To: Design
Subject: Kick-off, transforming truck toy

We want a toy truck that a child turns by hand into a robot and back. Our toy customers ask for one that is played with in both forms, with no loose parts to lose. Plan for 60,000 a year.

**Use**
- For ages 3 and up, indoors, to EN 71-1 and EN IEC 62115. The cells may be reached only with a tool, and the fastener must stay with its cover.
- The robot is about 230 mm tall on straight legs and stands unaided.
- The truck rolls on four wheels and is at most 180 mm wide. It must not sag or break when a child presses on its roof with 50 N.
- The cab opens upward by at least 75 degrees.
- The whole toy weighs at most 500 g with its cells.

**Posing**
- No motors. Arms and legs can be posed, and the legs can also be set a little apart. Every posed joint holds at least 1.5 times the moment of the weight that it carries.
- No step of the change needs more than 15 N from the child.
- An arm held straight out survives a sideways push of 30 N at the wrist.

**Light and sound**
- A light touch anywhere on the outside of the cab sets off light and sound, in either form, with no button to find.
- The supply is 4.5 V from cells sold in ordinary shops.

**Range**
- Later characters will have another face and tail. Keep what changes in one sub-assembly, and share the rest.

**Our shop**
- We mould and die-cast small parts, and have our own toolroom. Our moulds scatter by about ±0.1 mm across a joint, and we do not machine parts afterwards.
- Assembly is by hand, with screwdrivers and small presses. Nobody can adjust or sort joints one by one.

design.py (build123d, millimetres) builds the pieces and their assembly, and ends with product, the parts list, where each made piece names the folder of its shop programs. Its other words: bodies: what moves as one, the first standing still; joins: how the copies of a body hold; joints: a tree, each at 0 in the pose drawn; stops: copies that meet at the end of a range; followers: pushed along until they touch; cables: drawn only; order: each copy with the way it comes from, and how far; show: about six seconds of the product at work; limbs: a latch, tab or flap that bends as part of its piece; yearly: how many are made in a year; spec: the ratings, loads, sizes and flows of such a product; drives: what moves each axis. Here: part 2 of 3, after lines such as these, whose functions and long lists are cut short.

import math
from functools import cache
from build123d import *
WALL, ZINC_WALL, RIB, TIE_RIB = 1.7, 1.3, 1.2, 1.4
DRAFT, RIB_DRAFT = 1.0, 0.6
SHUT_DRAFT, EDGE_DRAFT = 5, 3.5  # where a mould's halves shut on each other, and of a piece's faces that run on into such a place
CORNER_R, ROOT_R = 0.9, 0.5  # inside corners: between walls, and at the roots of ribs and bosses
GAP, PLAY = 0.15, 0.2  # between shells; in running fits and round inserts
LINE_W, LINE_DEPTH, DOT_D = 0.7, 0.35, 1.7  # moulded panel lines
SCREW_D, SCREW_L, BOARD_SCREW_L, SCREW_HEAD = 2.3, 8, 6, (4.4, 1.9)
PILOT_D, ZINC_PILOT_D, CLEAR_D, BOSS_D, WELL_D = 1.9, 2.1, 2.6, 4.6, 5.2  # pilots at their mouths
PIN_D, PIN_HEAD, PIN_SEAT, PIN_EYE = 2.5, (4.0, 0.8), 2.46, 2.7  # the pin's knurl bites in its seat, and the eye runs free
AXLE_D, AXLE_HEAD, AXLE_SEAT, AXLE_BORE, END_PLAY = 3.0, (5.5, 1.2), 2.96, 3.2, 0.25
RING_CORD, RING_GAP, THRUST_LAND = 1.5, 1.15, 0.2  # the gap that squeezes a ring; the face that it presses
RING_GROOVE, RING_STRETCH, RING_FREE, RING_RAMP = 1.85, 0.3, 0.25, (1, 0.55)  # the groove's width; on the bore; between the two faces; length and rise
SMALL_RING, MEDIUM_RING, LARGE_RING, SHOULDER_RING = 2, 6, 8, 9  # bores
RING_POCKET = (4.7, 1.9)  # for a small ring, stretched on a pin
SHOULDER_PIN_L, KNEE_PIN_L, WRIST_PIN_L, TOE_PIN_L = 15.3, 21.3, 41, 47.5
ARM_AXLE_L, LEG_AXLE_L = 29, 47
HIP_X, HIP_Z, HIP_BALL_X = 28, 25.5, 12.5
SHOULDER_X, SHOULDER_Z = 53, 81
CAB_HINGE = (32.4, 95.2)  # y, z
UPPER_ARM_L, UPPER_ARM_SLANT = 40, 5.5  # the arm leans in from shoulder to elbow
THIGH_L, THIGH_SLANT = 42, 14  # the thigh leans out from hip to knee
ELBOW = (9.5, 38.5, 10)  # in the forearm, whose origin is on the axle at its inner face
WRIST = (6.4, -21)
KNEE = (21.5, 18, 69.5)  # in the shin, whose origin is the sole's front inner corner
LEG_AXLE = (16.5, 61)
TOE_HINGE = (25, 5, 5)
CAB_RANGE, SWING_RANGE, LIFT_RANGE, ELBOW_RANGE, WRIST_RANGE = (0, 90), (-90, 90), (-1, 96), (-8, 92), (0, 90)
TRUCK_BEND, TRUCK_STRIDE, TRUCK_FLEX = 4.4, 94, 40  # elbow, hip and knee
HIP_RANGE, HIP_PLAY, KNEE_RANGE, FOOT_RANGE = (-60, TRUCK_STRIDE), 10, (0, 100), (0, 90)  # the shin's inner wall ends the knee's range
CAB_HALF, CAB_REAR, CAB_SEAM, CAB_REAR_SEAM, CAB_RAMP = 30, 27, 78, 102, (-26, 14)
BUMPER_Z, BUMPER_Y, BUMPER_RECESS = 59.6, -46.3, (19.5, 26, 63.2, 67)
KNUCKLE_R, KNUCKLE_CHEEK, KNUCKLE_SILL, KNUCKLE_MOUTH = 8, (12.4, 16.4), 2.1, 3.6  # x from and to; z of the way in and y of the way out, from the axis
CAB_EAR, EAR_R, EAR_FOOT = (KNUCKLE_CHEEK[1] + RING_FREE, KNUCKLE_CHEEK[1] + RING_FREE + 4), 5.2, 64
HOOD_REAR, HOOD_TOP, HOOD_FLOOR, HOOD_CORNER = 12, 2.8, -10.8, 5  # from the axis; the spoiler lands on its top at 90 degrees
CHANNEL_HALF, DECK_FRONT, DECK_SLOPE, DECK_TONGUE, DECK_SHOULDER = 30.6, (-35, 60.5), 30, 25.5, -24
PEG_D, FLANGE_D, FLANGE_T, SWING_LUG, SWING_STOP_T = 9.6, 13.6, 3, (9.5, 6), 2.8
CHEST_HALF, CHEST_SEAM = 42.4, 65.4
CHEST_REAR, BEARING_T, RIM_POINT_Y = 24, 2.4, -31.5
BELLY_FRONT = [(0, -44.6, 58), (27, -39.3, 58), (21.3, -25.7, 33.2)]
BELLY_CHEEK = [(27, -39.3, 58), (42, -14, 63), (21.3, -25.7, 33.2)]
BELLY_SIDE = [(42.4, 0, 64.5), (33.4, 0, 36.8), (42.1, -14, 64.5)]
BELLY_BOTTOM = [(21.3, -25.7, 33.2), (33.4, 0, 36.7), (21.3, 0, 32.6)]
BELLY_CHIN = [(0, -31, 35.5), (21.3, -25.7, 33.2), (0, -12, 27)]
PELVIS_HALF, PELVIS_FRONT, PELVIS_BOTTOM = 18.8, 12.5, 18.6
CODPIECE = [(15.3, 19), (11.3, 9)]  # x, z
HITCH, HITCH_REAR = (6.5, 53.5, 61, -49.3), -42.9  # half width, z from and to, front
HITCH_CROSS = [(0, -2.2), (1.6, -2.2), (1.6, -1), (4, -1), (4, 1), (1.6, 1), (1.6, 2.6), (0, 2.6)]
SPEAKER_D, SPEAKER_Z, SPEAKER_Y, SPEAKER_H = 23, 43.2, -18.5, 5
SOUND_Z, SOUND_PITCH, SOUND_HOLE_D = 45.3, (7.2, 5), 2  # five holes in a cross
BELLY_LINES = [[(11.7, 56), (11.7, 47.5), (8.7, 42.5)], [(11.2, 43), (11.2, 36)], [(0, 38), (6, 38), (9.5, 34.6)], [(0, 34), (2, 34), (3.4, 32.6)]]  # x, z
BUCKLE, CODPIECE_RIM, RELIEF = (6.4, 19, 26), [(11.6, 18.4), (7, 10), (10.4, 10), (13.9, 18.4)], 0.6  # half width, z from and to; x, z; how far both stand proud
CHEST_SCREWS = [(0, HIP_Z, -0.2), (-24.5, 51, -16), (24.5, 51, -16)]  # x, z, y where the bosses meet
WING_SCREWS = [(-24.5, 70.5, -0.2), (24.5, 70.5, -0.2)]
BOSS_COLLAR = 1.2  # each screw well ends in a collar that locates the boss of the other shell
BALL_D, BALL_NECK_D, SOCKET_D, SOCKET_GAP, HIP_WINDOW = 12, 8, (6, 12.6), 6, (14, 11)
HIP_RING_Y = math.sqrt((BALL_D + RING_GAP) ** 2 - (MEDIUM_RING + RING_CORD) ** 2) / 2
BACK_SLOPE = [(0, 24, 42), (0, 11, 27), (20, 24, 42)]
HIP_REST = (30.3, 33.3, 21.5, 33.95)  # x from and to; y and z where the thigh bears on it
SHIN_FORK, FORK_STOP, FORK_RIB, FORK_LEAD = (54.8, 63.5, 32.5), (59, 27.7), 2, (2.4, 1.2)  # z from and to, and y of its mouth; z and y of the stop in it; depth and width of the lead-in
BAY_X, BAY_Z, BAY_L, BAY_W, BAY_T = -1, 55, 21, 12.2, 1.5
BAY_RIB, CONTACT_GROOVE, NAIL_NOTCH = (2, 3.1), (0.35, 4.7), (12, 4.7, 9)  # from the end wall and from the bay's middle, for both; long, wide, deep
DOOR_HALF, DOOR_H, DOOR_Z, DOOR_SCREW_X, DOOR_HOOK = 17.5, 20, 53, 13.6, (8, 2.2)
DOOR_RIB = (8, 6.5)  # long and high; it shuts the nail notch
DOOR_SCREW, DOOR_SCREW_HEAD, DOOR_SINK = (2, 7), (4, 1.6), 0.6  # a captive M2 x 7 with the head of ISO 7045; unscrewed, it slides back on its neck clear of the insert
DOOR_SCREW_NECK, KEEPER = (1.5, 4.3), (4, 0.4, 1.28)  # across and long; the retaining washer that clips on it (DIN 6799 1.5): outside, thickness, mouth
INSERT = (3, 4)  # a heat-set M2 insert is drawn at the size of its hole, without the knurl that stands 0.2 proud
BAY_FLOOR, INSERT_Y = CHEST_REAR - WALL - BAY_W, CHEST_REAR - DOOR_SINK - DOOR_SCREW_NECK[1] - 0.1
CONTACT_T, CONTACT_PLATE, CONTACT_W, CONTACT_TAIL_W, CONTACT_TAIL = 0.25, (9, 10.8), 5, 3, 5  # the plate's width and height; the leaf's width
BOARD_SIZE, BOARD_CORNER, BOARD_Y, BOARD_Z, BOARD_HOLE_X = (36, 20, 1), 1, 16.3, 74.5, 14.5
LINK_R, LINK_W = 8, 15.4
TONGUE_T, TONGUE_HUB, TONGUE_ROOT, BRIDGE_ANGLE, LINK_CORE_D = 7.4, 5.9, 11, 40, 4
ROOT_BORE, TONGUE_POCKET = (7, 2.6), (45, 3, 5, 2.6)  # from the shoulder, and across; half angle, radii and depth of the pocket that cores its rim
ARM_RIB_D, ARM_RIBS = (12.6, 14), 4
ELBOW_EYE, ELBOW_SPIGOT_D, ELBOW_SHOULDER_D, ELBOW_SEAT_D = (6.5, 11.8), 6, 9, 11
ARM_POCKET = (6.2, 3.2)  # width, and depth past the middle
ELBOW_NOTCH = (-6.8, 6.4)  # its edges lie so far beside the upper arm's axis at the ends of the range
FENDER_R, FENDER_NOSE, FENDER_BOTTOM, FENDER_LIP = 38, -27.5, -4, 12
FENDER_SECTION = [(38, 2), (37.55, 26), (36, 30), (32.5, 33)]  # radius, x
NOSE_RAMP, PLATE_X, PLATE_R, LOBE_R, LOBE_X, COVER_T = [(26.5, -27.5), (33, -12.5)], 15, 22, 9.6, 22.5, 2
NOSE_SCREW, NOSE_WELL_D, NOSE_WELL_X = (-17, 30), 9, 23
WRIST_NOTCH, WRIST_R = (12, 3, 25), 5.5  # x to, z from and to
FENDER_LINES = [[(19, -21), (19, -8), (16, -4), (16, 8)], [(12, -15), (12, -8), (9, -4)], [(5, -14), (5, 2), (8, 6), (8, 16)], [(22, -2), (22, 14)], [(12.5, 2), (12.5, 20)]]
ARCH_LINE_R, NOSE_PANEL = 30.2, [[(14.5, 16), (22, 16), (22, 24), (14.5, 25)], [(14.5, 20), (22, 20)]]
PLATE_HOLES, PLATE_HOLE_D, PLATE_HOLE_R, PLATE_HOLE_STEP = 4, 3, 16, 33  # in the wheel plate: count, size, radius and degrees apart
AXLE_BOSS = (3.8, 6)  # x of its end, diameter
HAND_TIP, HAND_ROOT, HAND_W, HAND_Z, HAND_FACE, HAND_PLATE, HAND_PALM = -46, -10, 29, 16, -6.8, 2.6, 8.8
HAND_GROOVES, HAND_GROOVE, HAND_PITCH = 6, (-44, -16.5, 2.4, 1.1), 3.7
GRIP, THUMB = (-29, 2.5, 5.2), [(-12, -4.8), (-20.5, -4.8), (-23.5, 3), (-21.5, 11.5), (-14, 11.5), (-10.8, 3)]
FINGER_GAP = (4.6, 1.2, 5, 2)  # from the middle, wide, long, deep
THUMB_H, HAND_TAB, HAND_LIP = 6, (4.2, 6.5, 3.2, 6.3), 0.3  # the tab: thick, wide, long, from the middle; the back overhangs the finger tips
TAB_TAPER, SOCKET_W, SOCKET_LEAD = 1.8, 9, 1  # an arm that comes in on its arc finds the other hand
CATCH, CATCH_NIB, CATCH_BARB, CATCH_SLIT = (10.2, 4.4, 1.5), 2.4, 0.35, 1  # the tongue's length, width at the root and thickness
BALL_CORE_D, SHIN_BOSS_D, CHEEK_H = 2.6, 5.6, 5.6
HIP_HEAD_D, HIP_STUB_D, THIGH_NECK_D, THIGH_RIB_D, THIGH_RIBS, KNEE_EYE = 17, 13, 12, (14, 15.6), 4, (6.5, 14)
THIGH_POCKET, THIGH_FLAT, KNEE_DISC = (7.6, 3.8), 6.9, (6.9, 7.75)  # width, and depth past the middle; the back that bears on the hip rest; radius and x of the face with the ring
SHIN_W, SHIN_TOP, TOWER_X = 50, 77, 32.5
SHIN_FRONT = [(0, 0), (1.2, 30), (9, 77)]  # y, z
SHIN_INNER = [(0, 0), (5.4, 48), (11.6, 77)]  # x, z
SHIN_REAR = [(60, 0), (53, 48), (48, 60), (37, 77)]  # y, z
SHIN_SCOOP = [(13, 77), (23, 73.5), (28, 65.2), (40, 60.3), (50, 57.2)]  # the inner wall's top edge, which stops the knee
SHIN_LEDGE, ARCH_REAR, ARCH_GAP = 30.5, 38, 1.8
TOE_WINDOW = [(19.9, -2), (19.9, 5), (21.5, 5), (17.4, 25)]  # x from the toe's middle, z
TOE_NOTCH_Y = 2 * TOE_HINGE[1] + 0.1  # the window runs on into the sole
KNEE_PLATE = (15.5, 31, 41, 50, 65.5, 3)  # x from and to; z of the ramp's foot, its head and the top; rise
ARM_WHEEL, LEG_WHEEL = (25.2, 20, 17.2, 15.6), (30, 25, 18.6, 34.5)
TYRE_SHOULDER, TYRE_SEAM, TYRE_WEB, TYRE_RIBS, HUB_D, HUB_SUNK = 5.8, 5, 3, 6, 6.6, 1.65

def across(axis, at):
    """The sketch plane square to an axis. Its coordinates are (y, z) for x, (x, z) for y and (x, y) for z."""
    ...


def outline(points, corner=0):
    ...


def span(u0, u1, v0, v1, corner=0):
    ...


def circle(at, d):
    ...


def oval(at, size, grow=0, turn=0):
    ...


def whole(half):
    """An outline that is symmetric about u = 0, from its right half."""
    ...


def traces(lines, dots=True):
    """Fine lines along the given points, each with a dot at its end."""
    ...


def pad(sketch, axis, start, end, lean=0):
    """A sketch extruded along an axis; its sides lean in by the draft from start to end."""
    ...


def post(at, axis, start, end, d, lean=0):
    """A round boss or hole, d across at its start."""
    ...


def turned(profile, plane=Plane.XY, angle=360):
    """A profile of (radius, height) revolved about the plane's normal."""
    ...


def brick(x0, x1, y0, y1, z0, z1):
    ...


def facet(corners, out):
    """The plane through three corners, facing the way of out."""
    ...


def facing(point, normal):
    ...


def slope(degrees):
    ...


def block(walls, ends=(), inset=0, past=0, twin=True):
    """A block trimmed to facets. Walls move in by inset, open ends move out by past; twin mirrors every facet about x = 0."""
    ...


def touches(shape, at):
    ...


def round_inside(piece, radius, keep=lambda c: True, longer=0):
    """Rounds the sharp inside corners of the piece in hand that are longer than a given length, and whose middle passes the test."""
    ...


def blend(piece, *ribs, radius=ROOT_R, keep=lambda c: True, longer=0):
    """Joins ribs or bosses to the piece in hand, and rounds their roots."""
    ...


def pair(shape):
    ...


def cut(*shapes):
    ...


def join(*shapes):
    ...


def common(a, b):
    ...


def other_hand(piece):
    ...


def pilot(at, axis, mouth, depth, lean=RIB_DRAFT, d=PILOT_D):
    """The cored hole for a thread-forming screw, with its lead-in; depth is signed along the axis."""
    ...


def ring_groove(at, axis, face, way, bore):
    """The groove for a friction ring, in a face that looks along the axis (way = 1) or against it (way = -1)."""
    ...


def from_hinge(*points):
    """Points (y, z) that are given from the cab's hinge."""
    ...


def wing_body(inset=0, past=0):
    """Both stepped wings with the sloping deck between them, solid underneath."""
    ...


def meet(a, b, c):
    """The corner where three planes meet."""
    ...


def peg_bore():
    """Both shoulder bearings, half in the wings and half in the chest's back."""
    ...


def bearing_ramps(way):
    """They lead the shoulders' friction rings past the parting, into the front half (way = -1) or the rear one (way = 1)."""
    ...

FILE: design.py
@cache
def belly(inset=0, way=-1):
    """The chest's solid form in front of the parting (way = -1) or behind it (way = 1)."""
    parting = facing((0, 0, 0), (0, -way, 0))
    top = facing((0, 0, 115), (0, 0, 1))
    lean = slope(DRAFT) * way
    side, bottom = facet(BELLY_SIDE, (1, 0, 0)), facet(BELLY_BOTTOM, (0, 0, -1))
    hips = [facing((PELVIS_HALF, 0, 0), (1, lean, 0)), facing((0, 0, PELVIS_BOTTOM), (0, lean, -1)), facet([(0, way * PELVIS_FRONT, 27), (PELVIS_HALF, way * (PELVIS_FRONT - 3), 27), (0, way * (PELVIS_FRONT - 1.5), PELVIS_BOTTOM)], (0, way, 0))]
    (x0, z0), (x1, z1) = CODPIECE
    cod = [facet([(x0, 0, z0), (x1, 0, z1), (x0 - 1, way * 10, z0)], (1, 0, 0)), facing((0, 0, z1), (0, 4 * lean, -1)), facet([(0, way * (PELVIS_FRONT + 0.3), z0 + 2), (x0, way * (PELVIS_FRONT - 2), z0 + 2), (0, way * (PELVIS_FRONT - 4.5), z1)], (0, way, 0)),
           facing((0, 0, z0 + 5), (0, 0.1 * way, 1)), facing((x0, 0, 0), (1, 3 * lean, 0))]
    if way < 0:
        walls = [facet(BELLY_FRONT, (0, -1, 0)), facet(BELLY_CHEEK, (1, -1, 0)), facet(BELLY_CHIN, (0, 0, -1)), side, bottom]
    else:
        hip, flank = meet(side, bottom, parting), Vector(BELLY_SIDE[0])
        walls = [facing((0, CHEST_REAR, 0), (0, 1, 0)), facet(BACK_SLOPE, (0, 1, 0)), facing((CHEST_HALF, 0, 0), (1, lean, 0)), facet([hip, flank, flank + Vector(-1, 20, 0)], (1, 0, 0)),
                 facet([hip, BELLY_BOTTOM[2], hip + Vector(0, 20, 6)], (0, 0, -1)), facing((CHEST_HALF - 2.4, CHEST_REAR - 2, 0), (1, 1, 0))]
    with BuildPart() as body:
        join(block(walls, [parting, top], inset, inset), block(hips, [parting, facing((0, 0, 36), (0, 0, 1))], inset, inset), block(cod, [parting], inset, inset))
    return body.part


def lines_belly(at, way):
    """Whether a point lies on the shell's inside, clear of the hips' sockets."""
    return touches(belly(WALL, way), at) and not PELVIS_BOTTOM < at.Z < HIP_Z + SOCKET_D[1] / 2


def hip_openings(way):
    """On the +x side: room for the thigh's head as it splays, a window over it that leaves no feather edge, its neck, and the seats of its ball and friction ring."""
    head = Solid.make_sphere(HIP_HEAD_D / 2 + 3, Plane((HIP_X, 0, HIP_Z), z_dir=(1, 0, 0))) - block([facing((PELVIS_HALF + 0.3, 0, 0), (1, -way * slope(SHUT_DRAFT), 0))], twin=False)
    neck = post((0, HIP_Z), "x", HIP_BALL_X + 2, PELVIS_HALF + 1, BALL_NECK_D + 1.2, -HIP_PLAY)
    ring_seat = post((HIP_BALL_X, HIP_Z), "y", 0, way * (HIP_RING_Y + 0.6), MEDIUM_RING + 2 * RING_CORD - 0.2)
    window = pad(oval((HIP_X - 2.5, 0), HIP_WINDOW, turn=90), "z", HIP_Z + 4, HIP_Z + 14)
    return [head, window, neck, Solid.make_sphere((BALL_D + PLAY) / 2, Plane((HIP_BALL_X, 0, HIP_Z), z_dir=(0, way, 0))), ring_seat]


def hip_socket(way):
    """The tube that cups the ball, and the collar that stops its neck."""
    at = (HIP_BALL_X, HIP_Z)
    collar = pad(span(PELVIS_HALF - 3, PELVIS_HALF, PELVIS_BOTTOM, 2 * HIP_Z - PELVIS_BOTTOM), "y", 0, way * 20, -RIB_DRAFT)
    return common(post(at, "y", way * SOCKET_GAP / 2, way * 20, SOCKET_D[1], -DRAFT) + collar - post(at, "y", -way, way * 20, SOCKET_D[0], DRAFT), belly(WALL / 2, way) - brick(-50, 50, 0, -way * 5, 0, 50))


def socket_ties(way):
    """Three ribs round the middle screw, which takes the hips' spreading force."""
    with BuildSketch() as ribs:
        with Locations((0, HIP_Z)):
            Rectangle(2 * HIP_BALL_X - SOCKET_D[0] - 1, TIE_RIB)
            Rectangle(TIE_RIB, HIP_Z - CODPIECE[1][1], align=(Align.CENTER, Align.MAX))
    return common(pad(ribs.sketch, "y", way * (SOCKET_GAP / 2 + 0.2), way * 20, -RIB_DRAFT), belly(WALL / 2, way))


def sound_holes():
    cross = ((0, 0), (-1, 0), (1, 0), (0, -1), (0, 1))
    return [post((i * SOUND_PITCH[0], SOUND_Z + j * SOUND_PITCH[1]), "y", -28, -55, SOUND_HOLE_D, -DRAFT) for i, j in cross]


def above_rim():
    """All that lies over the chest's rim, which is low under the cab and higher under the wings."""
    step, high = CAB_HALF + 0.4, CHEST_SEAM + 0.2
    return pad(outline(whole([(0, BUMPER_Z), (step, BUMPER_Z), (step, high), (80, high), (80, 130), (0, 130)])), "y", 0, -90, -RIB_DRAFT)


def side_linings():
    """Inside, the side walls thicken toward the front, so that the mould's halves shut over the rim on a slope."""
    face = facet(BELLY_SIDE, (1, 0, 0)).offset(-WALL)
    return pair(block([facing(face.origin, Vector(0, slope(EDGE_DRAFT - DRAFT), 0) - face.z_dir), facing((0, 0, 0), (0, 1, 0))], twin=False))


@cache
def make_chest_front():
    half, z0, z1, nose = HITCH
    with BuildPart() as chest:
        add(belly())
        cut(belly(WALL))
        round_inside(chest, CORNER_R, lambda c: lines_belly(c, -1) and c.Z < HIP_Z, longer=5)
        inside = belly(WALL / 2)
        # ring for the speaker
        at = (0, SPEAKER_Z)
        blend(chest, common(post(at, "y", SPEAKER_Y + 3, -46, SPEAKER_D + 2.9, -RIB_DRAFT), inside) - post(at, "y", SPEAKER_Y, -50, SPEAKER_D - 1.2, RIB_DRAFT) - post(at, "y", SPEAKER_Y, 0, SPEAKER_D + 2 * PLAY, -DRAFT), keep=lambda c: c.Z > SPEAKER_Z and c.Y < SPEAKER_Y - 1)
        # the shelf under the cab's nose
        join(common(pad(span(-CAB_HALF, CAB_HALF, BUMPER_Z - 2.3, BUMPER_Z - 0.7), "y", DECK_FRONT[0] - 0.5, -50, -RIB_DRAFT), inside))
        join(*(common(lining, inside) for lining in side_linings()))
        # the rim; the points of its step are blunted
        step = pad(span(-CAB_HALF - 3, CAB_HALF + 3, BUMPER_Z, 80), "y", 0, -90, -RIB_DRAFT)
        cut(above_rim(), common(step, block([facing((0, RIM_POINT_Y, BUMPER_Z), (0, 1, 1))])))
        # the hitch under the cab's nose, with its cross-shaped hole
        join(pad(span(-half, half, z0, z1, 0.8), "y", HITCH_REAR, nose, DRAFT), pad(span(-half, half, z0, 58, 0.8), "y", HITCH_REAR, -38, -DRAFT) - inside)
        cut(hitch_hole())
        # sound holes and panel lines, the buckle, and the codpiece's rims with the notch between them
        cut(*sound_holes(), *pair(pad(traces(BELLY_LINES, False), "y", -5, -50) - belly(LINE_DEPTH)))
        x, z = CODPIECE_RIM[1]
        for relief in (span(-BUCKLE[0], *BUCKLE), *pair(outline(CODPIECE_RIM))):
            join(common(pad(relief, "y", -5, -15, DRAFT), belly(-RELIEF)) - inside)
        cut(pad(outline(whole([(x - 1.2, z + 0.4), (x, z - 2)])), "y", -2, -15, -DRAFT) - belly(RELIEF))
        blend(chest, socket_ties(-1))
        for x, z, y in CHEST_SCREWS:
            blend(chest, common(post((x, z), "y", y, -45, BOSS_D, -RIB_DRAFT), inside))
            cut(pilot((x, z), "y", y, -15 if x else -10))
        join(*pair(hip_socket(-1)))
        cut(*(s for opening in hip_openings(-1) for s in pair(opening)))
    return chest.part


def hitch_hole():
    z = (HITCH[1] + HITCH[2]) / 2 - 0.5
    return pad(outline(whole([(x, z + up) for x, up in HITCH_CROSS])), "y", -44, -60, -DRAFT)


def cell_bay():
    """Ribs at each end form the grooves for a contact's plate, and guide the cells past its fold. A notch lets a nail get under them."""
    seat = CHEST_REAR - WALL
    (face, aside), (slot, reach), (long, wide, deep) = BAY_RIB, CONTACT_GROOVE, NAIL_NOTCH
    end = BAY_L / 2
    quarter = [(end - face, BAY_W / 2), (end - face, aside), (end - slot, aside), (end - slot, reach), (end, reach)]
    plan = whole([*quarter, *((u, -v) for u, v in quarter[::-1])])
    lead_in = pad(span(face - end, end - face, -BAY_W / 2, BAY_W / 2), "y", seat - 1, seat + 0.1, -35) & brick(-end, end, 0, 40, -BAY_W / 2, BAY_W / 2)
    notch = pad(span(-long / 2, long / 2, -BAY_W / 2 - wide, 0, 3), "y", seat + 0.1, seat - deep, 2 * DRAFT)
    return [s.moved(Pos(BAY_X, 0, BAY_Z)) for s in (pad(outline(plan), "y", BAY_FLOOR, seat + 0.1, -RIB_DRAFT), lead_in, notch)]


def back_hollows():
    """What is sunk into the back: screw wells, the door's seat and the cell bay."""
    seat = CHEST_REAR - WALL
    wells = [post((x, z), "y", y + WALL + 0.3, 40, WELL_D, -RIB_DRAFT) for x, z, y in CHEST_SCREWS + WING_SCREWS]
    door = pad(span(-DOOR_HALF - GAP, DOOR_HALF + GAP, DOOR_Z - DOOR_H / 2 - GAP, DOOR_Z + DOOR_H / 2 + GAP, 2), "y", seat, 40, -DRAFT)
    at = (DOOR_SCREW_X, DOOR_Z)
    return [*wells, *cell_bay(), door, post(at, "y", INSERT_Y - INSERT[1] - 0.6, 30, INSERT[0] - 0.15, -RIB_DRAFT),
            post(at, "y", INSERT_Y, 30, INSERT[0] + 0.5, -RIB_DRAFT), post(at, "y", seat - 0.6, 40, KEEPER[0] + 0.6)]


def ear_face():
    """The hinge ear's inner face, which the friction ring presses."""
    return facing((CAB_EAR[0], CAB_HINGE[0], 0), (1, slope(RIB_DRAFT), 0))


def hood_room():
    """The hood's inside, open to the chest: room for the knuckle, and under it for the wires."""
    rear, lip, corner = HOOD_REAR - WALL, KNUCKLE_R + 0.4, HOOD_CORNER - 1
    front = CHEST_REAR - 2 * WALL - CAB_HINGE[0]
    profile = [(front, HOOD_FLOOR - 0.3), (rear - corner, HOOD_FLOOR), (rear, HOOD_FLOOR + corner), (rear, HOOD_TOP - WALL), (lip, HOOD_TOP - WALL), (lip, 10), (front, 10)]
    return common(pad(outline(from_hinge(*profile)), "x", -20, 20), block([ear_face()]))


def ear_outside():
    return facing((CAB_EAR[1], CAB_HINGE[0], 0), (1, slope(RIB_DRAFT), 0))


def hood_side(foot):
    """The hood and its round ear from the side, down to the given height on the back's wall."""
    z, low, seat = CAB_HINGE[1], HOOD_FLOOR - WALL, CHEST_REAR - WALL + 0.5
    rear = from_hinge((HOOD_REAR - HOOD_CORNER, low), (HOOD_REAR, low + HOOD_CORNER), (HOOD_REAR, HOOD_TOP), (0, HOOD_TOP + 0.2), (-EAR_R + 0.5, -0.3))
    with BuildSketch() as side:
        add(circle(CAB_HINGE, 2 * EAR_R))
        add(outline([(seat, foot), *rear, (CHEST_REAR + 0.3, z - 1.2), (CHEST_REAR + 0.3, z - 3.6), (seat, z - 4.2)]))
    return side.sketch


def hood():
    """Two ears on buttresses, and the shell between them that keeps them from spreading. A ramp on each ear leads its friction ring in."""
    (y, z), (long, rise), x = CAB_HINGE, RING_RAMP, CAB_EAR[0]
    ramp = turned([(EAR_R - long, x - 0.1), (EAR_R + long, x + 2 * rise), (EAR_R + long, x - 0.1)], Plane((0, y, z), z_dir=(1, 0, 0))) & brick(0, 30, 0, 60, z + HOOD_TOP + 0.25, 120)
    with BuildPart() as part:
        join(pad(hood_side(z + HOOD_FLOOR - WALL - 0.3), "x", -x - 1, x + 1))
        join(*pair(common(pad(hood_side(EAR_FOOT - 1.5), "x", x, 30), block([ear_outside(), facing((x + 0.6, y, 0), (-1, slope(RIB_DRAFT), 0))], twin=False))))
        cut(*pair(ramp))
    return part.part


def shin_fork():
    """On the +x side. In the truck the corner of the shin's inner wall lies between its two ribs, against the stop."""
    low, high, mouth = SHIN_FORK
    (z, y), (deep, wide) = FORK_STOP, FORK_LEAD
    wall = Plane(leg_at(TRUCK_STRIDE, 0, TRUCK_FLEX)[1] * shin_inner()[-1].location)
    x, lean = meet(wall, across("y", y), across("z", z)).X, wall.z_dir.Z / wall.z_dir.X
    side = lambda dx, at, way, flare: facing((x + dx, at, z), (way, flare, way * lean))
    ends = [facing((0, mouth, 0), (0, 1, 0)), facing((0, CHEST_REAR - 1, 0), (0, -1, 0)), facing((0, mouth, low), (0, slope(DRAFT), -1)), facing((0, mouth, high), (0, slope(DRAFT), 1))]
    inner = block([side(-GAP, y, 1, wall.z_dir.Y / wall.z_dir.X), side(-GAP - 0.35, mouth - deep, 1, wide / deep), side(-GAP - FORK_RIB - 0.5, y, -1, slope(DRAFT)), *ends], twin=False)
    outer = block([side(WALL + 2 * GAP, y, -1, slope(DRAFT)), side(WALL + 2 * GAP, mouth - deep, -1, wide / deep), side(WALL + 2 * GAP + FORK_RIB + 0.2, y, 1, slope(DRAFT)), *ends], twin=False)
    return [inner, outer, pad(span(x - 1, x + WALL + 1, z - RIB, z + RIB), "y", y, CHEST_REAR - 1, -DRAFT)]


def hip_rest():
    """On the +x side. The thigh's back bears under it, on the line from the hip's ball to the wheel, so that it stops both stride and splay."""
    x0, x1, y, z = HIP_REST
    return pad(span(x0, x1 - 0.3, z, z + 9.5), "y", y, 0, -RIB_DRAFT) - belly(WALL / 2, 1)


@cache
def make_chest_back():
    seat = CHEST_REAR - WALL
    with BuildPart() as chest:
        add(belly(0, 1))
        cut(belly(WALL, 1))
        round_inside(chest, CORNER_R, lambda c: lines_belly(c, 1), longer=5)
        inside = belly(WALL / 2, 1)
        # thicker walls at the shoulder bearings
        half = FLANGE_D / 2 + 1
        join(*pair(common(pad(span(CHEST_HALF - BEARING_T, CHEST_HALF, SHOULDER_Z - half, SHOULDER_Z + half), "y", 0, 24, -RIB_DRAFT), inside)))
        # ribs that carry the hood's ears down the wall, and tie the upper screw wells to them, to the sides and to the lower wells
        ear, (x, z, _), upper = BOARD_SIZE[0] / 2 + 1.6, CHEST_SCREWS[-1], WING_SCREWS[-1][1]
        carrier = pad(span(ear - TIE_RIB / 2, ear + TIE_RIB / 2, DOOR_Z + DOOR_HOOK[0] / 2 + 1.5, 100), "y", BOARD_Y - 5, seat + 0.5, -RIB_DRAFT)
        ties = span(ear, CHEST_HALF, upper - RIB, upper + RIB) - span(x, CHEST_HALF, upper - RIB, upper + RIB - TIE_RIB) + span(x - TIE_RIB / 2, x + TIE_RIB / 2, z + WELL_D / 2, upper)
        blend(chest, *pair(carrier), *pair(common(pad(ties, "y", BOARD_Y - 4.5, 30, -RIB_DRAFT), inside)), longer=2.5)
        add(wing_body(WALL + GAP, 70), mode=Mode.INTERSECT)
        # its top corners follow the rounds inside the wings
        fillet(chest.edges().filter_by_position(Axis.X, -CHANNEL_HALF - 2, CHANNEL_HALF + 2).group_by(Axis.Z)[-1], CORNER_R)
        cut(*(common(peg_bore(), brick(s * 35, s * 50, -10, 10, 0, 120)) for s in (-1, 1)), *bearing_ramps(1))
        join(hood())
        cut(hood_room(), post(CAB_HINGE, "x", -30, 30, PIN_SEAT))
        round_inside(chest, CORNER_R, lambda c: c.Y > CHEST_REAR + 1 and abs(c.X) < CAB_EAR[0] + 0.3 and c.Z < CAB_HINGE[1] + HOOD_TOP - 1, longer=2)
        round_inside(chest, ROOT_R, lambda c: abs(c.Y - CHEST_REAR) < 0.01, longer=10)
        # the truck's stops
        join(*(s for stop in (hip_rest(), *shin_fork()) for s in pair(stop)))
        # the screw wells; ribs tie the long ones to the walls, and the middle one to the hip sockets
        ties = span(x, CHEST_HALF, z - TIE_RIB / 2, z + TIE_RIB / 2) + span(x - TIE_RIB / 2, x + TIE_RIB / 2, HIP_Z, z)
        blend(chest, *pair(common(pad(ties, "y", 1, 30, -RIB_DRAFT), inside)))
        middle, *wells = (common(post((x, z), "y", y - BOSS_COLLAR, 30, WELL_D + 2.4, -RIB_DRAFT), inside + brick(-50, 50, -30, 1, 0, 100)) for x, z, y in CHEST_SCREWS + WING_SCREWS)
        blend(chest, *wells[:2])
        join(middle, *wells[2:])
        blend(chest, socket_ties(1))
        cut(*(post((x, z), "y", y, y - 2 * BOSS_COLLAR, BOSS_D + PLAY, -RIB_DRAFT) for x, z, y in CHEST_SCREWS + WING_SCREWS))
        # cell bay, the floor of the door's seat, and bosses for door and board
        long, wide, deep = NAIL_NOTCH
        blend(chest, pad(span(BAY_X - BAY_L / 2 - 1.4, BAY_X + BAY_L / 2 + 1.4, BAY_Z - BAY_W / 2 - 1.4, BAY_Z + BAY_W / 2 + 1.4), "y", BAY_FLOOR - BAY_T, seat + 0.5, -RIB_DRAFT))
        join(pad(span(BAY_X - long / 2 - 1.2, BAY_X + long / 2 + 1.2, BAY_Z - BAY_W / 2 - wide - 1.2, BAY_Z, 4.2), "y", seat - deep - BAY_T, seat + 0.5, -DRAFT))
        join(common(pad(span(-DOOR_HALF - 1.4, DOOR_HALF + 1.4, DOOR_Z - DOOR_H / 2 - 1.4, DOOR_Z + DOOR_H / 2 + 1.4, 3), "y", seat - 1.4, seat + 0.5), inside))
        join(post((DOOR_SCREW_X, DOOR_Z), "y", INSERT_Y - INSERT[1] - 2, seat, 6.4, -DRAFT))
        for side in (-1, 1):
            at = (side * BOARD_HOLE_X, BOARD_Z)
            blend(chest, post(at, "y", BOARD_Y, seat + 0.5, BOSS_D, -DRAFT))
            cut(pilot(at, "y", BOARD_Y, BOARD_SCREW_L))
        join(*pair(hip_socket(1)))
        cut(*(s for opening in hip_openings(1) for s in pair(opening)))
        cut(*back_hollows(), *(post((x, z), "y", y - 1, y + 3, CLEAR_D) for x, z, y in CHEST_SCREWS + WING_SCREWS))
        # slots for the door's hook and the contacts' tails
        cut(hook_slot(), *contact_slots())
    return chest.part


def hook_slot():
    seat = CHEST_REAR - WALL
    return brick(-DOOR_HALF - DOOR_HOOK[1] - 0.4, -DOOR_HALF + 4.5, seat - 2.5, seat, DOOR_Z - DOOR_HOOK[0] / 2 - 0.3, DOOR_Z + DOOR_HOOK[0] / 2 + 0.3)


def contact_slots():
    return [brick(BAY_X + s * BAY_L / 2, BAY_X + s * (BAY_L / 2 - 1.1), BAY_FLOOR - 2, BAY_FLOOR + 0.01, BAY_Z - CONTACT_TAIL_W / 2 - 0.1, BAY_Z + CONTACT_TAIL_W / 2 + 0.1) for s in (-1, 1)]


@cache
def make_door():
    """Its outer face is y = 0."""
    wide, reach = DOOR_HOOK
    with BuildPart() as door:
        join(pad(span(-DOOR_HALF, DOOR_HALF, -DOOR_H / 2, DOOR_H / 2, 2), "y", 0, -WALL))
        join(brick(-DOOR_HALF - reach, -DOOR_HALF + 1.6, -WALL - 1.4, -WALL - 0.1, -wide / 2, wide / 2), brick(-DOOR_HALF, -DOOR_HALF + 1.6, -WALL - 1, -WALL + 0.5, -wide / 2, wide / 2))
        (long, high), side = DOOR_RIB, BAY_Z - BAY_W / 2 - DOOR_Z
        join(pad(span(BAY_X - long / 2, BAY_X + long / 2, side - RIB - 0.1, side + 0.1), "y", -WALL, -WALL - high, RIB_DRAFT))
        cut(post((DOOR_SCREW_X, 0), "y", 1, -3, DOOR_SCREW[0] + 0.2), post((DOOR_SCREW_X, 0), "y", 1, -DOOR_SINK, DOOR_SCREW_HEAD[0] + 0.6))
    return door.part


# ================================================================ arms

def sector(start, end, r0, r1):
    """Part of a ring between two angles."""
    with BuildSketch() as sketch:
        Circle(r1)
        if r0:
            Circle(r0, mode=Mode.SUBTRACT)
        fan = [(2 * r1 * math.cos(a), 2 * r1 * math.sin(a)) for a in (math.radians(start + (end - start) * k / 4) for k in range(5))]
        add(outline([(0, 0), *fan]), mode=Mode.INTERSECT)
    return sketch.sketch


def link_slot():
    """The fork's gap, out to the bridge that stops the lift both ways."""
    with BuildSketch() as gap:
        add(sector(BRIDGE_ANGLE - 180, 180 - BRIDGE_ANGLE, 0, 40))
        Circle(TONGUE_HUB + 0.3)
        add(span(-LINK_R - 1.2, 40, -40, 40), mode=Mode.INTERSECT)
    face, (_, rise), start = TONGUE_T / 2 + THRUST_LAND, RING_RAMP, MEDIUM_RING / 2 + RING_CORD + 0.3
    flare = block([facing((0, face + RING_FREE, 0), (-slope(RIB_DRAFT), 1, 0)), facing((0, -face - 0.06, 0), (-slope(RIB_DRAFT), -1, 0))], twin=False)
    ramp = pad(outline([(start, 0), (start, face + RING_FREE), (LINK_R + 1, face + RING_FREE + 2 * rise), (LINK_R + 1, 0)]), "z", -LINK_R, LINK_R)
    return common(pad(gap.sketch, "y", -LINK_W / 2, LINK_W / 2), flare + ramp)


def link_bore():
    return post((0, 0), "x", -LINK_R - 0.5, -40, LINK_CORE_D, -DRAFT)


@cache
def make_shoulder_link():
    """The origin is the shoulder; the peg points to -x."""
    collar, flange = CHEST_HALF + 0.04 - SHOULDER_X, CHEST_HALF - BEARING_T - RING_GAP - SHOULDER_X
    with BuildPart() as link:
        add(turned([(0, -LINK_W / 2), (LINK_R - 0.3, -LINK_W / 2), (LINK_R, 0), (LINK_R - 0.3, LINK_W / 2), (0, LINK_W / 2)], Plane.XZ))
        fillet([e for e in link.edges().filter_by(GeomType.CIRCLE) if abs(e.center().Y) > 1], 2.6)
        r = FLANGE_D / 2
        join(turned([(0, flange - FLANGE_T - 0.3), (PEG_D / 2, flange - FLANGE_T - 0.3), (r, flange - FLANGE_T), (r, flange - 0.15), (PEG_D / 2, flange), (PEG_D / 2, collar), (r - 0.3, collar + 0.15), (r - 0.3, -3), (0, -3)], Plane.YZ))
        reach, thick = SWING_LUG
        join(pad(span(flange - FLANGE_T + 0.05, flange - 0.2, -thick / 2, thick / 2), "y", r - 1.5, reach, RIB_DRAFT))
        # the pin's knurled tip passes the rear cheek free and bites in the front one, so that the pin ties both against the friction ring
        cut(link_slot(), link_bore(), post((0, 0), "y", -10, 10, PIN_SEAT), post((0, 0), "y", 0, 10, PIN_EYE))
    return link.part


def ribbed(start, end, count, diameters):
    """A hose-like shaft down the z axis, from one depth to another."""
    r0, r1 = (d / 2 for d in diameters)
    pitch = (end - start) / count
    with BuildPart() as shaft:
        with BuildSketch(Plane.XZ):
            with BuildLine():
                for k in range(count):
                    ThreePointArc((r0, -start - k * pitch), (r1, -start - (k + 0.5) * pitch), (r0, -start - (k + 1) * pitch))
                Polyline((r0, -end), (0, -end - 0.3), (0, -start + 0.3), (r0, -start))
            make_face()
        revolve(axis=Axis.Z)
    return shaft.part


def eye(place, r, wide):
    """A barrel on the hinge's axis, with chamfered ends."""
    return turned([(0, -wide / 2), (r - 0.6, -wide / 2), (r, -wide / 2 + 0.6), (r, wide / 2 - 0.6), (r - 0.6, wide / 2), (0, wide / 2)], Plane(place * Plane.YZ.location))


ELBOW_PLACE = Pos(0, 0, -UPPER_ARM_L) * Rot(0, -UPPER_ARM_SLANT, 0)
KNEE_PLACE = Pos(0, 0, -THIGH_L) * Rot(0, THIGH_SLANT, 0)


def pockets(start, end, count, wide, floor):
    """A row of pockets, with ribs between them, that core a shaft from behind."""
    pitch = (end - start) / count
    return [pad(span(-wide / 2, wide / 2, -start - (k + 1) * pitch + WALL / 2, -start - k * pitch - WALL / 2, 1), "y", -floor, 15, -DRAFT) for k in range(count)]


def elbow_bore():
    """Tapered like the fender's spigot, on which it runs."""
    end = ELBOW_EYE[1] / 2 + 0.1
    return post((0, 0), "x", end, -end, ELBOW_SPIGOT_D + PLAY, RIB_DRAFT)


def root_bore():
    """Cores the tongue's root where bending doesn't stress it. It runs parallel to the elbow's axis."""
    below, d = ROOT_BORE
    return post((0, -below), "x", -TONGUE_ROOT / 2 - 1.5, 40, d, -RIB_DRAFT)


@cache
def make_left_upper_arm():
    """The origin is the shoulder; the shaft runs down z."""
    r, wide = ELBOW_EYE
    root = LINK_R + 0.6
    with BuildPart() as arm:
        # the tongue; the ends of its rim are the lift's stops
        low, high = 180 + BRIDGE_ANGLE - LIFT_RANGE[0] + UPPER_ARM_SLANT, 540 - BRIDGE_ANGLE - LIFT_RANGE[1] + UPPER_ARM_SLANT
        with BuildSketch() as tongue:
            Circle(TONGUE_HUB)
            add(sector(low, high, 0, LINK_R - 0.1))
            add(outline([(-TONGUE_ROOT / 2 + 0.6, -5.5), (TONGUE_ROOT / 2, -4), (TONGUE_ROOT / 2, -root - 1), (-TONGUE_ROOT / 2, -root - 1), (-TONGUE_ROOT / 2, -6.2)]))
        join(pad(tongue.sketch, "y", 0, TONGUE_T / 2, RIB_DRAFT), pad(tongue.sketch, "y", 0, -TONGUE_T / 2, RIB_DRAFT))
        face = TONGUE_T / 2 + THRUST_LAND
        join(post((0, 0), "y", -face, face, 2 * TONGUE_HUB - 0.2))
        spread, *radii, deep = TONGUE_POCKET
        cut(ring_groove((0, 0), "y", face, 1, MEDIUM_RING), pad(sector(-spread, spread, *radii), "y", deep - face, -face - 1))
        join(ribbed(root + 0.3, UPPER_ARM_L - r - 0.5, ARM_RIBS, ARM_RIB_D), post((0, 0), "z", -UPPER_ARM_L + r + 1, -UPPER_ARM_L + 1.5, wide - 1.2), eye(ELBOW_PLACE, r, wide))
        # a flat pad behind the neck meets the fender and stops the straightened elbow
        join(pad(span(0.6 - wide / 2, wide / 2 - 0.6, r / 2, LOBE_R - 1), "y", 0, ELBOW_NOTCH[1] - 0.03, DRAFT).moved(ELBOW_PLACE))
        stop = UPPER_ARM_L - r - 1
        cut(*pockets(root + 0.8, stop, 3, *ARM_POCKET), *pockets(stop, UPPER_ARM_L - r / 2, 1, *ARM_POCKET))
        cut(post((0, 0), "y", -5, 5, PIN_EYE), elbow_bore().moved(ELBOW_PLACE), root_bore().moved(Rot(0, -UPPER_ARM_SLANT, 0)))
    return arm.part


def make_right_upper_arm():
    return other_hand(make_left_upper_arm())

@cache
def fender_body(inset=0):
    """The forearm's solid form: a quarter round over the wheel, a square nose, and a lobe at the elbow."""
    with BuildSketch() as section:
        add(outline([(-20, -10), (FENDER_SECTION[0][0] + 0.23, -10), *FENDER_SECTION[1:], (-20, FENDER_SECTION[-1][1])]))
        if inset:
            offset(amount=-inset, kind=Kind.INTERSECTION)
        add(span(0, 60, -5, 60), mode=Mode.INTERSECT)
    face = Plane((0, 0, 0), x_dir=(0, 0, 1), z_dir=(0, 1, 0)) * section.face()
    (xa, ya), (xb, yb) = NOSE_RAMP
    ridge = PLATE_X - WALL / 2
    ends = [facing((COVER_T, FENDER_NOSE, 0), (slope(DRAFT), -1, 0)), facet([(xa, ya, 0), (xb, yb, 0), (xa, ya, 1)], (1, 0, 0)), facing((ridge, 0, FENDER_BOTTOM), (slope(DRAFT), 0, -1))]
    if not inset:
        ends.append(facing((ridge, 0, FENDER_BOTTOM), (-slope(DRAFT), 0, -1)))
    with BuildPart() as body:
        join(Solid.revolve(face, -110, Axis.X), Solid.extrude(face, (0, -30, 0)), brick(-4, 20, -30, 20, -10, 5))
        add(block(ends, [facing((COVER_T, 0, 0), (-1, 0, 0))], inset, inset, twin=False), mode=Mode.INTERSECT)
        join(post(ELBOW[1:], "x", COVER_T - inset, LOBE_X - inset, 2 * (LOBE_R - inset), DRAFT))
    return body.part


def wheel_well(grow=0):
    r = ARM_WHEEL[0] + ARCH_GAP + grow
    return post((0, 0), "x", PLATE_X - grow, 50, 2 * r, -DRAFT) + pad(span(-40, 0, -40, FENDER_LIP + 3.4 * grow), "x", PLATE_X - grow, 50, -DRAFT)


def fender_notches():
    """The gaps for the hand's tongue and for the upper arm's sweep; their edges are the stops."""
    x, z0, z1 = WRIST_NOTCH
    edges = []
    for angle, aside in zip(ELBOW_RANGE, ELBOW_NOTCH):
        way = Vector(math.sin(math.radians(angle)), math.cos(math.radians(angle)))
        edges.append([tuple(Vector(ELBOW[1:]) + Vector(way.Y, -way.X) * aside + way * k)[:2] for k in (0, 30)])
    sweep = outline([edges[0][0], edges[0][1], (ELBOW[1] + 30, ELBOW[2] + 30), edges[1][1], edges[1][0]])
    return [pad(span(FENDER_NOSE - 3, FENDER_NOSE + 3, z0, z1), "x", x, -1, -DRAFT), pad(sweep + span(26.5, 32, 16, 22), "x", LOBE_X - WALL - 1, -1, -RIB_DRAFT)]


def nose_well(grow=0):
    return post(NOSE_SCREW, "x", NOSE_WELL_X - grow, 50, NOSE_WELL_D + 2 * grow, -DRAFT)


def wrist_bore():
    return post(WRIST, "z", -40, 60, PIN_SEAT)


def fender_room():
    riser = common(post((0, 0), "x", PLATE_X - 3, PLATE_X + 0.3, 2 * (PLATE_R - WALL), DRAFT), fender_body(WALL))
    return fender_body(WALL) - wheel_well(WALL) - nose_well(1.4) + riser


def elbow_faces():
    """The cover's seat, which the eye runs on and the spigot is screwed to, and the shoulder behind the friction ring."""
    return ELBOW[0] - ELBOW_EYE[1] / 2 - 0.02, ELBOW[0] + ELBOW_EYE[1] / 2 + RING_GAP


@cache
def make_left_fender():
    with BuildPart() as fender:
        add(fender_body())
        cut(wheel_well())
        round_inside(fender, CORNER_R, lambda c: abs(c.X - PLATE_X) < 0.01)
        # the plate that closes the tyre's open side stands on a riser
        join(post((0, 0), "x", PLATE_X + 0.3, PLATE_X + 0.3 + WALL, 2 * PLATE_R), common(post((0, 0), "x", PLATE_X - 0.5, PLATE_X + 1, 2 * PLATE_R), fender_body()))
        # a shelf under the hand's tongue shuts its friction ring in
        shelf = pad(span(FENDER_NOSE, WRIST[1] + 4, WRIST_NOTCH[1] - WALL, WRIST_NOTCH[1] + 0.1), "x", PLATE_X + 1, COVER_T + 0.2, RIB_DRAFT)
        room, (wrist, sweep) = fender_room(), fender_notches()
        cut(room - shelf)
        cut(nose_well(), post(NOSE_SCREW, "x", 15, 30, CLEAR_D), wrist, sweep)
        round_inside(fender, CORNER_R, lambda c: touches(room, c) and not touches(wrist, c) and (c.Y > 0 or c.X < NOSE_WELL_X - 2), longer=5)
        # axle boss, and the elbow's spigot on its shoulder
        join(post((0, 0), "x", AXLE_BOSS[0], PLATE_X + 1, AXLE_BOSS[1], -DRAFT))
        cut(post((0, 0), "x", 0, 20, AXLE_SEAT))
        seat, shoulder = elbow_faces()
        join(common(post(ELBOW[1:], "x", shoulder, 40, ELBOW_SHOULDER_D, -DRAFT), fender_body(WALL / 2)), post(ELBOW[1:], "x", shoulder, seat, ELBOW_SPIGOT_D, RIB_DRAFT))
        cut(pilot(ELBOW[1:], "x", seat, 17))
        cut(wrist_bore())
        # holes in the wheel plate, the groove round the arch, the circuit lines on top and the nose's panel
        with BuildSketch(across("x", PLATE_X)):
            with PolarLocations(PLATE_HOLE_R, PLATE_HOLES, -90 - PLATE_HOLE_STEP * (PLATE_HOLES - 1) / 2, PLATE_HOLE_STEP * PLATE_HOLES):
                Circle(PLATE_HOLE_D / 2)
        extrude(amount=2 * WALL, both=True, mode=Mode.SUBTRACT)
        cut(pad(sector(-4, 105, ARCH_LINE_R, ARCH_LINE_R + LINE_W), "x", FENDER_SECTION[-1][1] - LINE_DEPTH, 40))
        cut(pad(traces(FENDER_LINES), "z", 28, 45) - fender_body(LINE_DEPTH))
        cut(pad(traces(NOSE_PANEL, False), "y", -30, -20) - fender_body(LINE_DEPTH))
    return fender.part


def make_right_fender():
    return other_hand(make_left_fender())


@cache
def make_left_cover():
    seat = elbow_faces()[0]
    with BuildPart() as cover:
        rim = fender_body().faces().sort_by(Axis.X)[0]
        extrude(rim, COVER_T, dir=(-1, 0, 0))
        cut(brick(-1, 3, FENDER_NOSE - 1, WRIST[1] + WRIST_R + 0.08, *WRIST_NOTCH[1:]))
        # lips that pilot it in the fender
        join(pad(sector(48, 90, FENDER_R - WALL - GAP - RIB, FENDER_R - WALL - GAP), "x", COVER_T, COVER_T + 1.6, 3 * DRAFT))
        join(pad(span(-12, 24, FENDER_BOTTOM + WALL + 0.05, FENDER_BOTTOM + WALL + 0.05 + RIB), "x", COVER_T, COVER_T + 1.6, 3 * DRAFT))
        join(post(NOSE_SCREW, "x", NOSE_WELL_X - 1.4, 1, BOSS_D - 0.4, -RIB_DRAFT), post(ELBOW[1:], "x", 1, seat, ELBOW_SEAT_D))
        cut(pilot(NOSE_SCREW, "x", NOSE_WELL_X - 1.4, -18))
        cut(post(ELBOW[1:], "x", -1, 5, CLEAR_D), post(ELBOW[1:], "x", -1, SCREW_HEAD[1] + 0.1, WELL_D))
    return cover.part


def make_right_cover():
    return other_hand(make_left_cover())


def hand_hollows():
    z0, z1 = HAND_Z - HAND_W / 2 + 0.7, HAND_Z + HAND_W / 2 - 0.7
    back = HAND_FACE + HAND_PLATE
    return [pad(span(HAND_TIP + HAND_LIP + WALL, HAND_ROOT - 2.2, z0 + 2, z1 - 2, 1), "y", back, 20, -RIB_DRAFT),
            pad(span(HAND_ROOT + 0.2, WRIST_R - 2, WRIST_NOTCH[1] + 4.4, WRIST_NOTCH[2] - 3.2, 1), "y", -WRIST_R + 2.6, 20, -DRAFT),
            pad(span(-19.8, -15, z1 + 0.9, z1 + THUMB_H - 3, 0.8), "y", -1, 20, -DRAFT)]


def thumb_wedge():
    """All that lies between the sides of the thumb's foot, in front of its ridge."""
    (left, ridge), (right, _) = THUMB[2], THUMB[5]
    return block([*(facing((x, ridge, 0), (side, slope(EDGE_DRAFT), 0)) for x, side in ((left, -1), (right, 1))), facing((0, ridge, 0), (0, 1, 0))], twin=False)


def wrist_pocket():
    return post((0, 0), "z", 0, WRIST_NOTCH[1] + END_PLAY + RING_POCKET[1], RING_POCKET[0])


def catch_sizes(tab):
    """Of the tongue in the socket: the way that it points along z, z of its root and of its free end, and y of its underside."""
    free = HAND_Z - tab * (HAND_TAB[3] + 1.7)
    return -tab, free + tab * CATCH[0], free, HAND_FACE + HAND_PLATE + HAND_TAB[0] + 0.2


def hand_socket(tab):
    """The window in the finger tips with its lead-ins, and the slits that free its tongue."""
    way, root, free, under = catch_sizes(tab)
    face, back, top = HAND_TIP + HAND_LIP, HAND_FACE + HAND_PLATE, under + CATCH[2]
    near, far = (HAND_Z + way * (HAND_TAB[3] + s * SOCKET_W / 2) for s in (-1, 1))
    nib, low = free - way * CATCH_NIB, under - 0.1 - CATCH_BARB
    window = outline([(back, near), (back, far), (top + CATCH_SLIT, far), (top + CATCH_SLIT, root), (top, root), (top, free), (low, free), (low, nib), (under, nib), (under, root),
                      (under - CATCH_SLIT, root), (under - CATCH_SLIT, near)])
    leads = [pad(outline([(face - 0.1, z + s * (SOCKET_LEAD + 0.1)), (face + SOCKET_LEAD + 0.5, z - s * 0.5), (face - 0.1, z - s * 0.5)]), "y", back, under) for z, s in ((near, -way), (far, way))]
    ramp = pad(outline([(face - 0.1, low + 0.7), (face + 1.1, low - 0.1), (face - 0.1, low - 0.1)]), "z", nib - way, free + way)
    return [pad(window, "x", face - 0.1, face + CATCH[1] + 0.1), *leads, ramp]


def hand_tab(tab):
    """Tapered both ways at its tip; the groove across its back takes the nib of the other hand's catch."""
    thick, wide, long, aside = HAND_TAB
    face, tip, front, z = HAND_TIP + HAND_LIP, HAND_TIP - long, HAND_FACE + HAND_PLATE + 0.1, HAND_Z + tab * aside
    rear, barb = front + thick, HAND_TIP - HAND_LIP - WALL - 0.1
    groove = rear - CATCH_BARB - 0.05
    side = outline([(face + 1, front - 0.5), (HAND_TIP, front - 0.5), (HAND_TIP, front), (HAND_TIP - 0.8, front), (tip, front + 0.7), (tip, rear - 0.4), (barb - 0.75, rear), (barb - 0.65, rear), (barb, groove), (face + 1, groove)])
    half = [(face + 1, wide / 2), (tip + TAB_TAPER, wide / 2 - 0.1), (tip, wide / 2 - TAB_TAPER)]
    plan = outline([*((x, z + w) for x, w in half), *((x, z - w) for x, w in half[::-1])])
    return common(pad(side, "z", z - wide, z + wide), pad(plan, "y", front - 1, rear + 1))


@cache
def hand(tab):
    """The origin is on the wrist's axis; tab is 1 if the plug lies on the thumb's side, -1 if the socket does."""
    z0, z1 = HAND_Z - HAND_W / 2, HAND_Z + HAND_W / 2
    back, face = HAND_FACE + HAND_PLATE, HAND_TIP + HAND_LIP
    with BuildPart() as part:
        # the ribbed back, which is half of the truck's grille
        join(pad(span(HAND_TIP, HAND_ROOT, z0, z1, 1.2), "y", HAND_FACE, back))
        chamfer(part.faces().sort_by(Axis.Y)[0].edges(), 0.7)
        x0, x1, w, deep = HAND_GROOVE
        field = HAND_GROOVES * HAND_PITCH / 2
        cut(pad(span(x0, x1 + 0.8, HAND_Z - field - 0.2, HAND_Z + field + 0.2, 1), "y", HAND_FACE - 1, HAND_FACE + 0.3))
        for k in range(HAND_GROOVES):
            z = HAND_Z + (k - (HAND_GROOVES - 1) / 2) * HAND_PITCH
            cut(pad(span(x0 + 0.5, x1, z - w / 2 - 0.2, z + w / 2 + 0.2), "y", HAND_FACE, HAND_FACE + deep + 0.3, 25))
        # fingers and palm, with the round grip between them
        body = pad(span(face, HAND_ROOT - 0.3, z0 + 0.7, z1 - 0.7), "y", back, HAND_PALM, RIB_DRAFT)
        join(body.chamfer(0.7, None, body.faces().sort_by(Axis.Y)[-1].edges()))
        x, y, r = GRIP
        with BuildSketch() as grip:
            add(circle((x, y), 2 * r))
            add(outline([(x - r + 0.02, y), (x + r - 0.02, y), (x + r + 1, 14), (x - r - 1, 14)]))
        cut(pad(grip.sketch, "z", z0 - 1, z1 + 1))
        # the thumb, ridged at its widest
        (left, ridge), (right, _) = THUMB[2], THUMB[5]
        roof = block([*(facing((0, ridge, z1 + THUMB_H), (0, s * 0.25, 1)) for s in (-1, 1)), facing((0, HAND_PALM - 2, z1 - 2), (0, 0.2, -1))], twin=False)
        join(common(pad(outline(THUMB), "z", z1 - 2, z1 + THUMB_H + 1, 6), roof), common(pad(span(left - 1, right + 1, z1 - 2, z1), "y", back, ridge, DRAFT), thumb_wedge()))
        # the tongue in the fender's notch, with a seam along it
        with BuildSketch() as tongue:
            Circle(WRIST_R)
            add(span(HAND_ROOT - 1, 0, -WRIST_R, WRIST_R))
        join(pad(tongue.sketch, "z", WRIST_NOTCH[1] + END_PLAY, WRIST_NOTCH[2] - END_PLAY))
        seam = (WRIST_NOTCH[1] + WRIST_NOTCH[2]) / 2
        cut(brick(HAND_ROOT, 0, -WRIST_R - 1, LINE_DEPTH - WRIST_R, seam - LINE_W / 2, seam + LINE_W / 2))
        cut(*hand_hollows(), wrist_pocket(), post((0, 0), "z", -5, 26, PIN_EYE))
        # tab and socket that lock the two hands as the bumper; the socket's tongue tapers from a block behind the finger tips
        way, root, free, under = catch_sizes(tab)
        plan = [(face + 1, root - way * WALL), (face + CATCH[1], root - way * WALL), (face + CATCH[1], root + way * 2), (face + WALL - 0.1, free - way * CATCH_NIB), (face + 1, free - way * CATCH_NIB)]
        join(hand_tab(tab), pad(outline(plan), "y", back, under + CATCH[2]))
        cut(*hand_socket(tab))
        # the gaps between the fingers
        aside, wide, long, deep = FINGER_GAP
        with Locations(*((HAND_TIP, HAND_PALM, HAND_Z + s * aside) for s in (-1, 1))):
            Box(2 * long, 2 * deep, wide, mode=Mode.SUBTRACT)
    return part.part


def make_left_hand():
    return hand(1)


def make_right_hand():
    return other_hand(hand(-1))


# ================================================================ legs

def ball_bore():
    """Cores the ball and its neck, along the hip's axis."""
    return post((0, 0), "x", -HIP_HEAD_D / 2 + 1.5, -60, BALL_CORE_D, -RIB_DRAFT)


@cache
def make_left_thigh():
    """The origin is the middle of the head; the shaft runs down z, and the stub with its ball points inward."""
    r, wide = KNEE_EYE
    stub, ball = Rot(0, THIGH_SLANT, 0), HIP_BALL_X - HIP_X
    shoulder = PELVIS_HALF + 1.5 - HIP_X
    with BuildPart() as thigh:
        Sphere(HIP_HEAD_D / 2)
        join(turned([(0, ball), (BALL_NECK_D / 2, ball), (BALL_NECK_D / 2, shoulder - 0.3), (HIP_STUB_D / 2 - 0.5, shoulder), (HIP_STUB_D / 2, shoulder + 0.6), (HIP_STUB_D / 2, -2), (0, -2)], Plane.YZ).moved(stub))
        join(Solid.make_sphere(BALL_D / 2, Plane((ball, 0, 0), z_dir=(1, 0, 0))).moved(stub))
        join(ribbed(5, THIGH_L - r - 4, THIGH_RIBS, THIGH_RIB_D) - brick(-10, 10, THIGH_FLAT, 10, -THIGH_L, 0), post((0, 0), "z", -THIGH_L + r + 5, -THIGH_L + 1.5, THIGH_NECK_D), eye(KNEE_PLACE, r, wide))
        join(post((0, 0), "x", wide / 2 - 1.2, KNEE_DISC[1], 2 * KNEE_DISC[0]).moved(KNEE_PLACE), post((0, 0), "x", 0, -wide / 2 - THRUST_LAND, CHEEK_H + 1).moved(KNEE_PLACE))
        cut(ring_groove((0, 0), "x", KNEE_DISC[1], 1, LARGE_RING).moved(KNEE_PLACE))
        cut(ball_bore().moved(stub), post((0, 0), "y", -4.8, 15, HIP_HEAD_D - 7.6, -DRAFT), *pockets(5.5, THIGH_L - r - 5.5, 3, *THIGH_POCKET))
        cut(pad(span(-4, 3, -3.6, 8.2, 1), "y", -3, 15, -DRAFT).moved(KNEE_PLACE), post((0, 0), "x", -15, 15, PIN_EYE).moved(KNEE_PLACE))
    return thigh.part


def make_right_thigh():
    return other_hand(make_left_thigh())


def shin_inner():
    """The inner wall's lower and upper face."""
    return [facet([(a[0], 0, a[1]), (b[0], 0, b[1]), (a[0] - slope(RIB_DRAFT), 1, a[1])], (-1, 0, 0)) for a, b in zip(SHIN_INNER, SHIN_INNER[1:])]


@cache
def shin_body(inset=0, past=0):
    flare = slope(RIB_DRAFT)
    walls = [facet([(0, *a), (0, *b), (1, *a)], (0, -1, 0)) for a, b in zip(SHIN_FRONT, SHIN_FRONT[1:])]
    walls += [*shin_inner(), facing((SHIN_W, 0, 0), (1, -flare, 0.03)), facing((0, 0, 0), (0, -flare, -1))]
    return block(walls, shin_ends(), inset, past, twin=False)


def shin_ends():
    """The open rear and top."""
    return [*(facet([(0, *a), (0, *b), (1, *a)], (0, 1, 0)) for a, b in zip(SHIN_REAR, SHIN_REAR[1:])), facing((0, SHIN_FRONT[-1][0], SHIN_TOP), (0, 0.08, 1))]


def shin_front():
    return facet([(0, *SHIN_FRONT[1]), (0, *SHIN_FRONT[2]), (1, *SHIN_FRONT[1])], (0, -1, 0))


def knee_plate(inset=0):
    """The raised plate on the shin's front, with a ramp under it."""
    x0, x1, z0, z1, z2, rise = KNEE_PLATE
    front = shin_front()
    walls = [front.offset(rise), facet([(0, 3.1, z0), (1, 3.1, z0), (0, 1.5, z1)], (0, -1, 0)), facing((x0, 0, 0), (-1, -0.1, 0)), facing((x1, 0, 0), (1, -0.05, 0)),
             facing((0, 4, z2), (0, -0.2, 1)), facing((0, 0, z0), (0, -0.1, -1))]
    return block(walls, [Plane(front.offset(-1).origin, z_dir=-front.z_dir)], inset, inset, twin=False)


def shin_arch():
    """The wheel's room beside the tower."""
    y = LEG_AXLE[0]
    with BuildSketch() as arch:
        add(circle(LEG_AXLE, 2 * (LEG_WHEEL[0] + ARCH_GAP)))
        add(outline([(-10, SHIN_LEDGE), (y, SHIN_LEDGE), (y, ARCH_REAR), (90, ARCH_REAR), (90, 110), (-10, 110)]))
    return pad(arch.sketch, "x", TOWER_X, 80, -RIB_DRAFT)


def toe_window():
    x = TOE_HINGE[0]
    half = TOE_WINDOW[0][0]
    return [pad(outline([(x + u, z) for u, z in whole(TOE_WINDOW)]), "y", -3, 3.2), brick(x - half, x + half, 0, TOE_NOTCH_Y, -2, 2.2)]


def sole_ramp():
    """All that lies under the slope on which the sole rises beside the toe's notch."""
    return block([facing((0, TOE_NOTCH_Y, WALL), (0, slope(SHUT_DRAFT), 1))], twin=False)


def shin_scoop():
    return pad(outline([*SHIN_SCOOP, (70, SHIN_SCOOP[-1][1] - 7), (70, 90), (SHIN_SCOOP[0][0], 90)]), "x", -20, KNEE[0] - 5.5)


def shin_bores():
    """Seats of axle, knee pin and foot pin; each ends blind in the inner wall. The knee pin's knurled tip passes the tower's wall free."""
    axle_tip = LEG_WHEEL[3] + LEG_WHEEL[1] - TYRE_WEB + END_PLAY - LEG_AXLE_L
    return [post(LEG_AXLE, "x", axle_tip - 0.3, 70, AXLE_SEAT), post(KNEE[1:], "x", TOWER_X - KNEE_PIN_L - 0.3, 70, PIN_SEAT), post(KNEE[1:], "x", KNEE[0], 70, PIN_EYE),
            post(TOE_HINGE[1:], "x", SHIN_W - TOE_PIN_L - 0.4, 70, PIN_SEAT)]
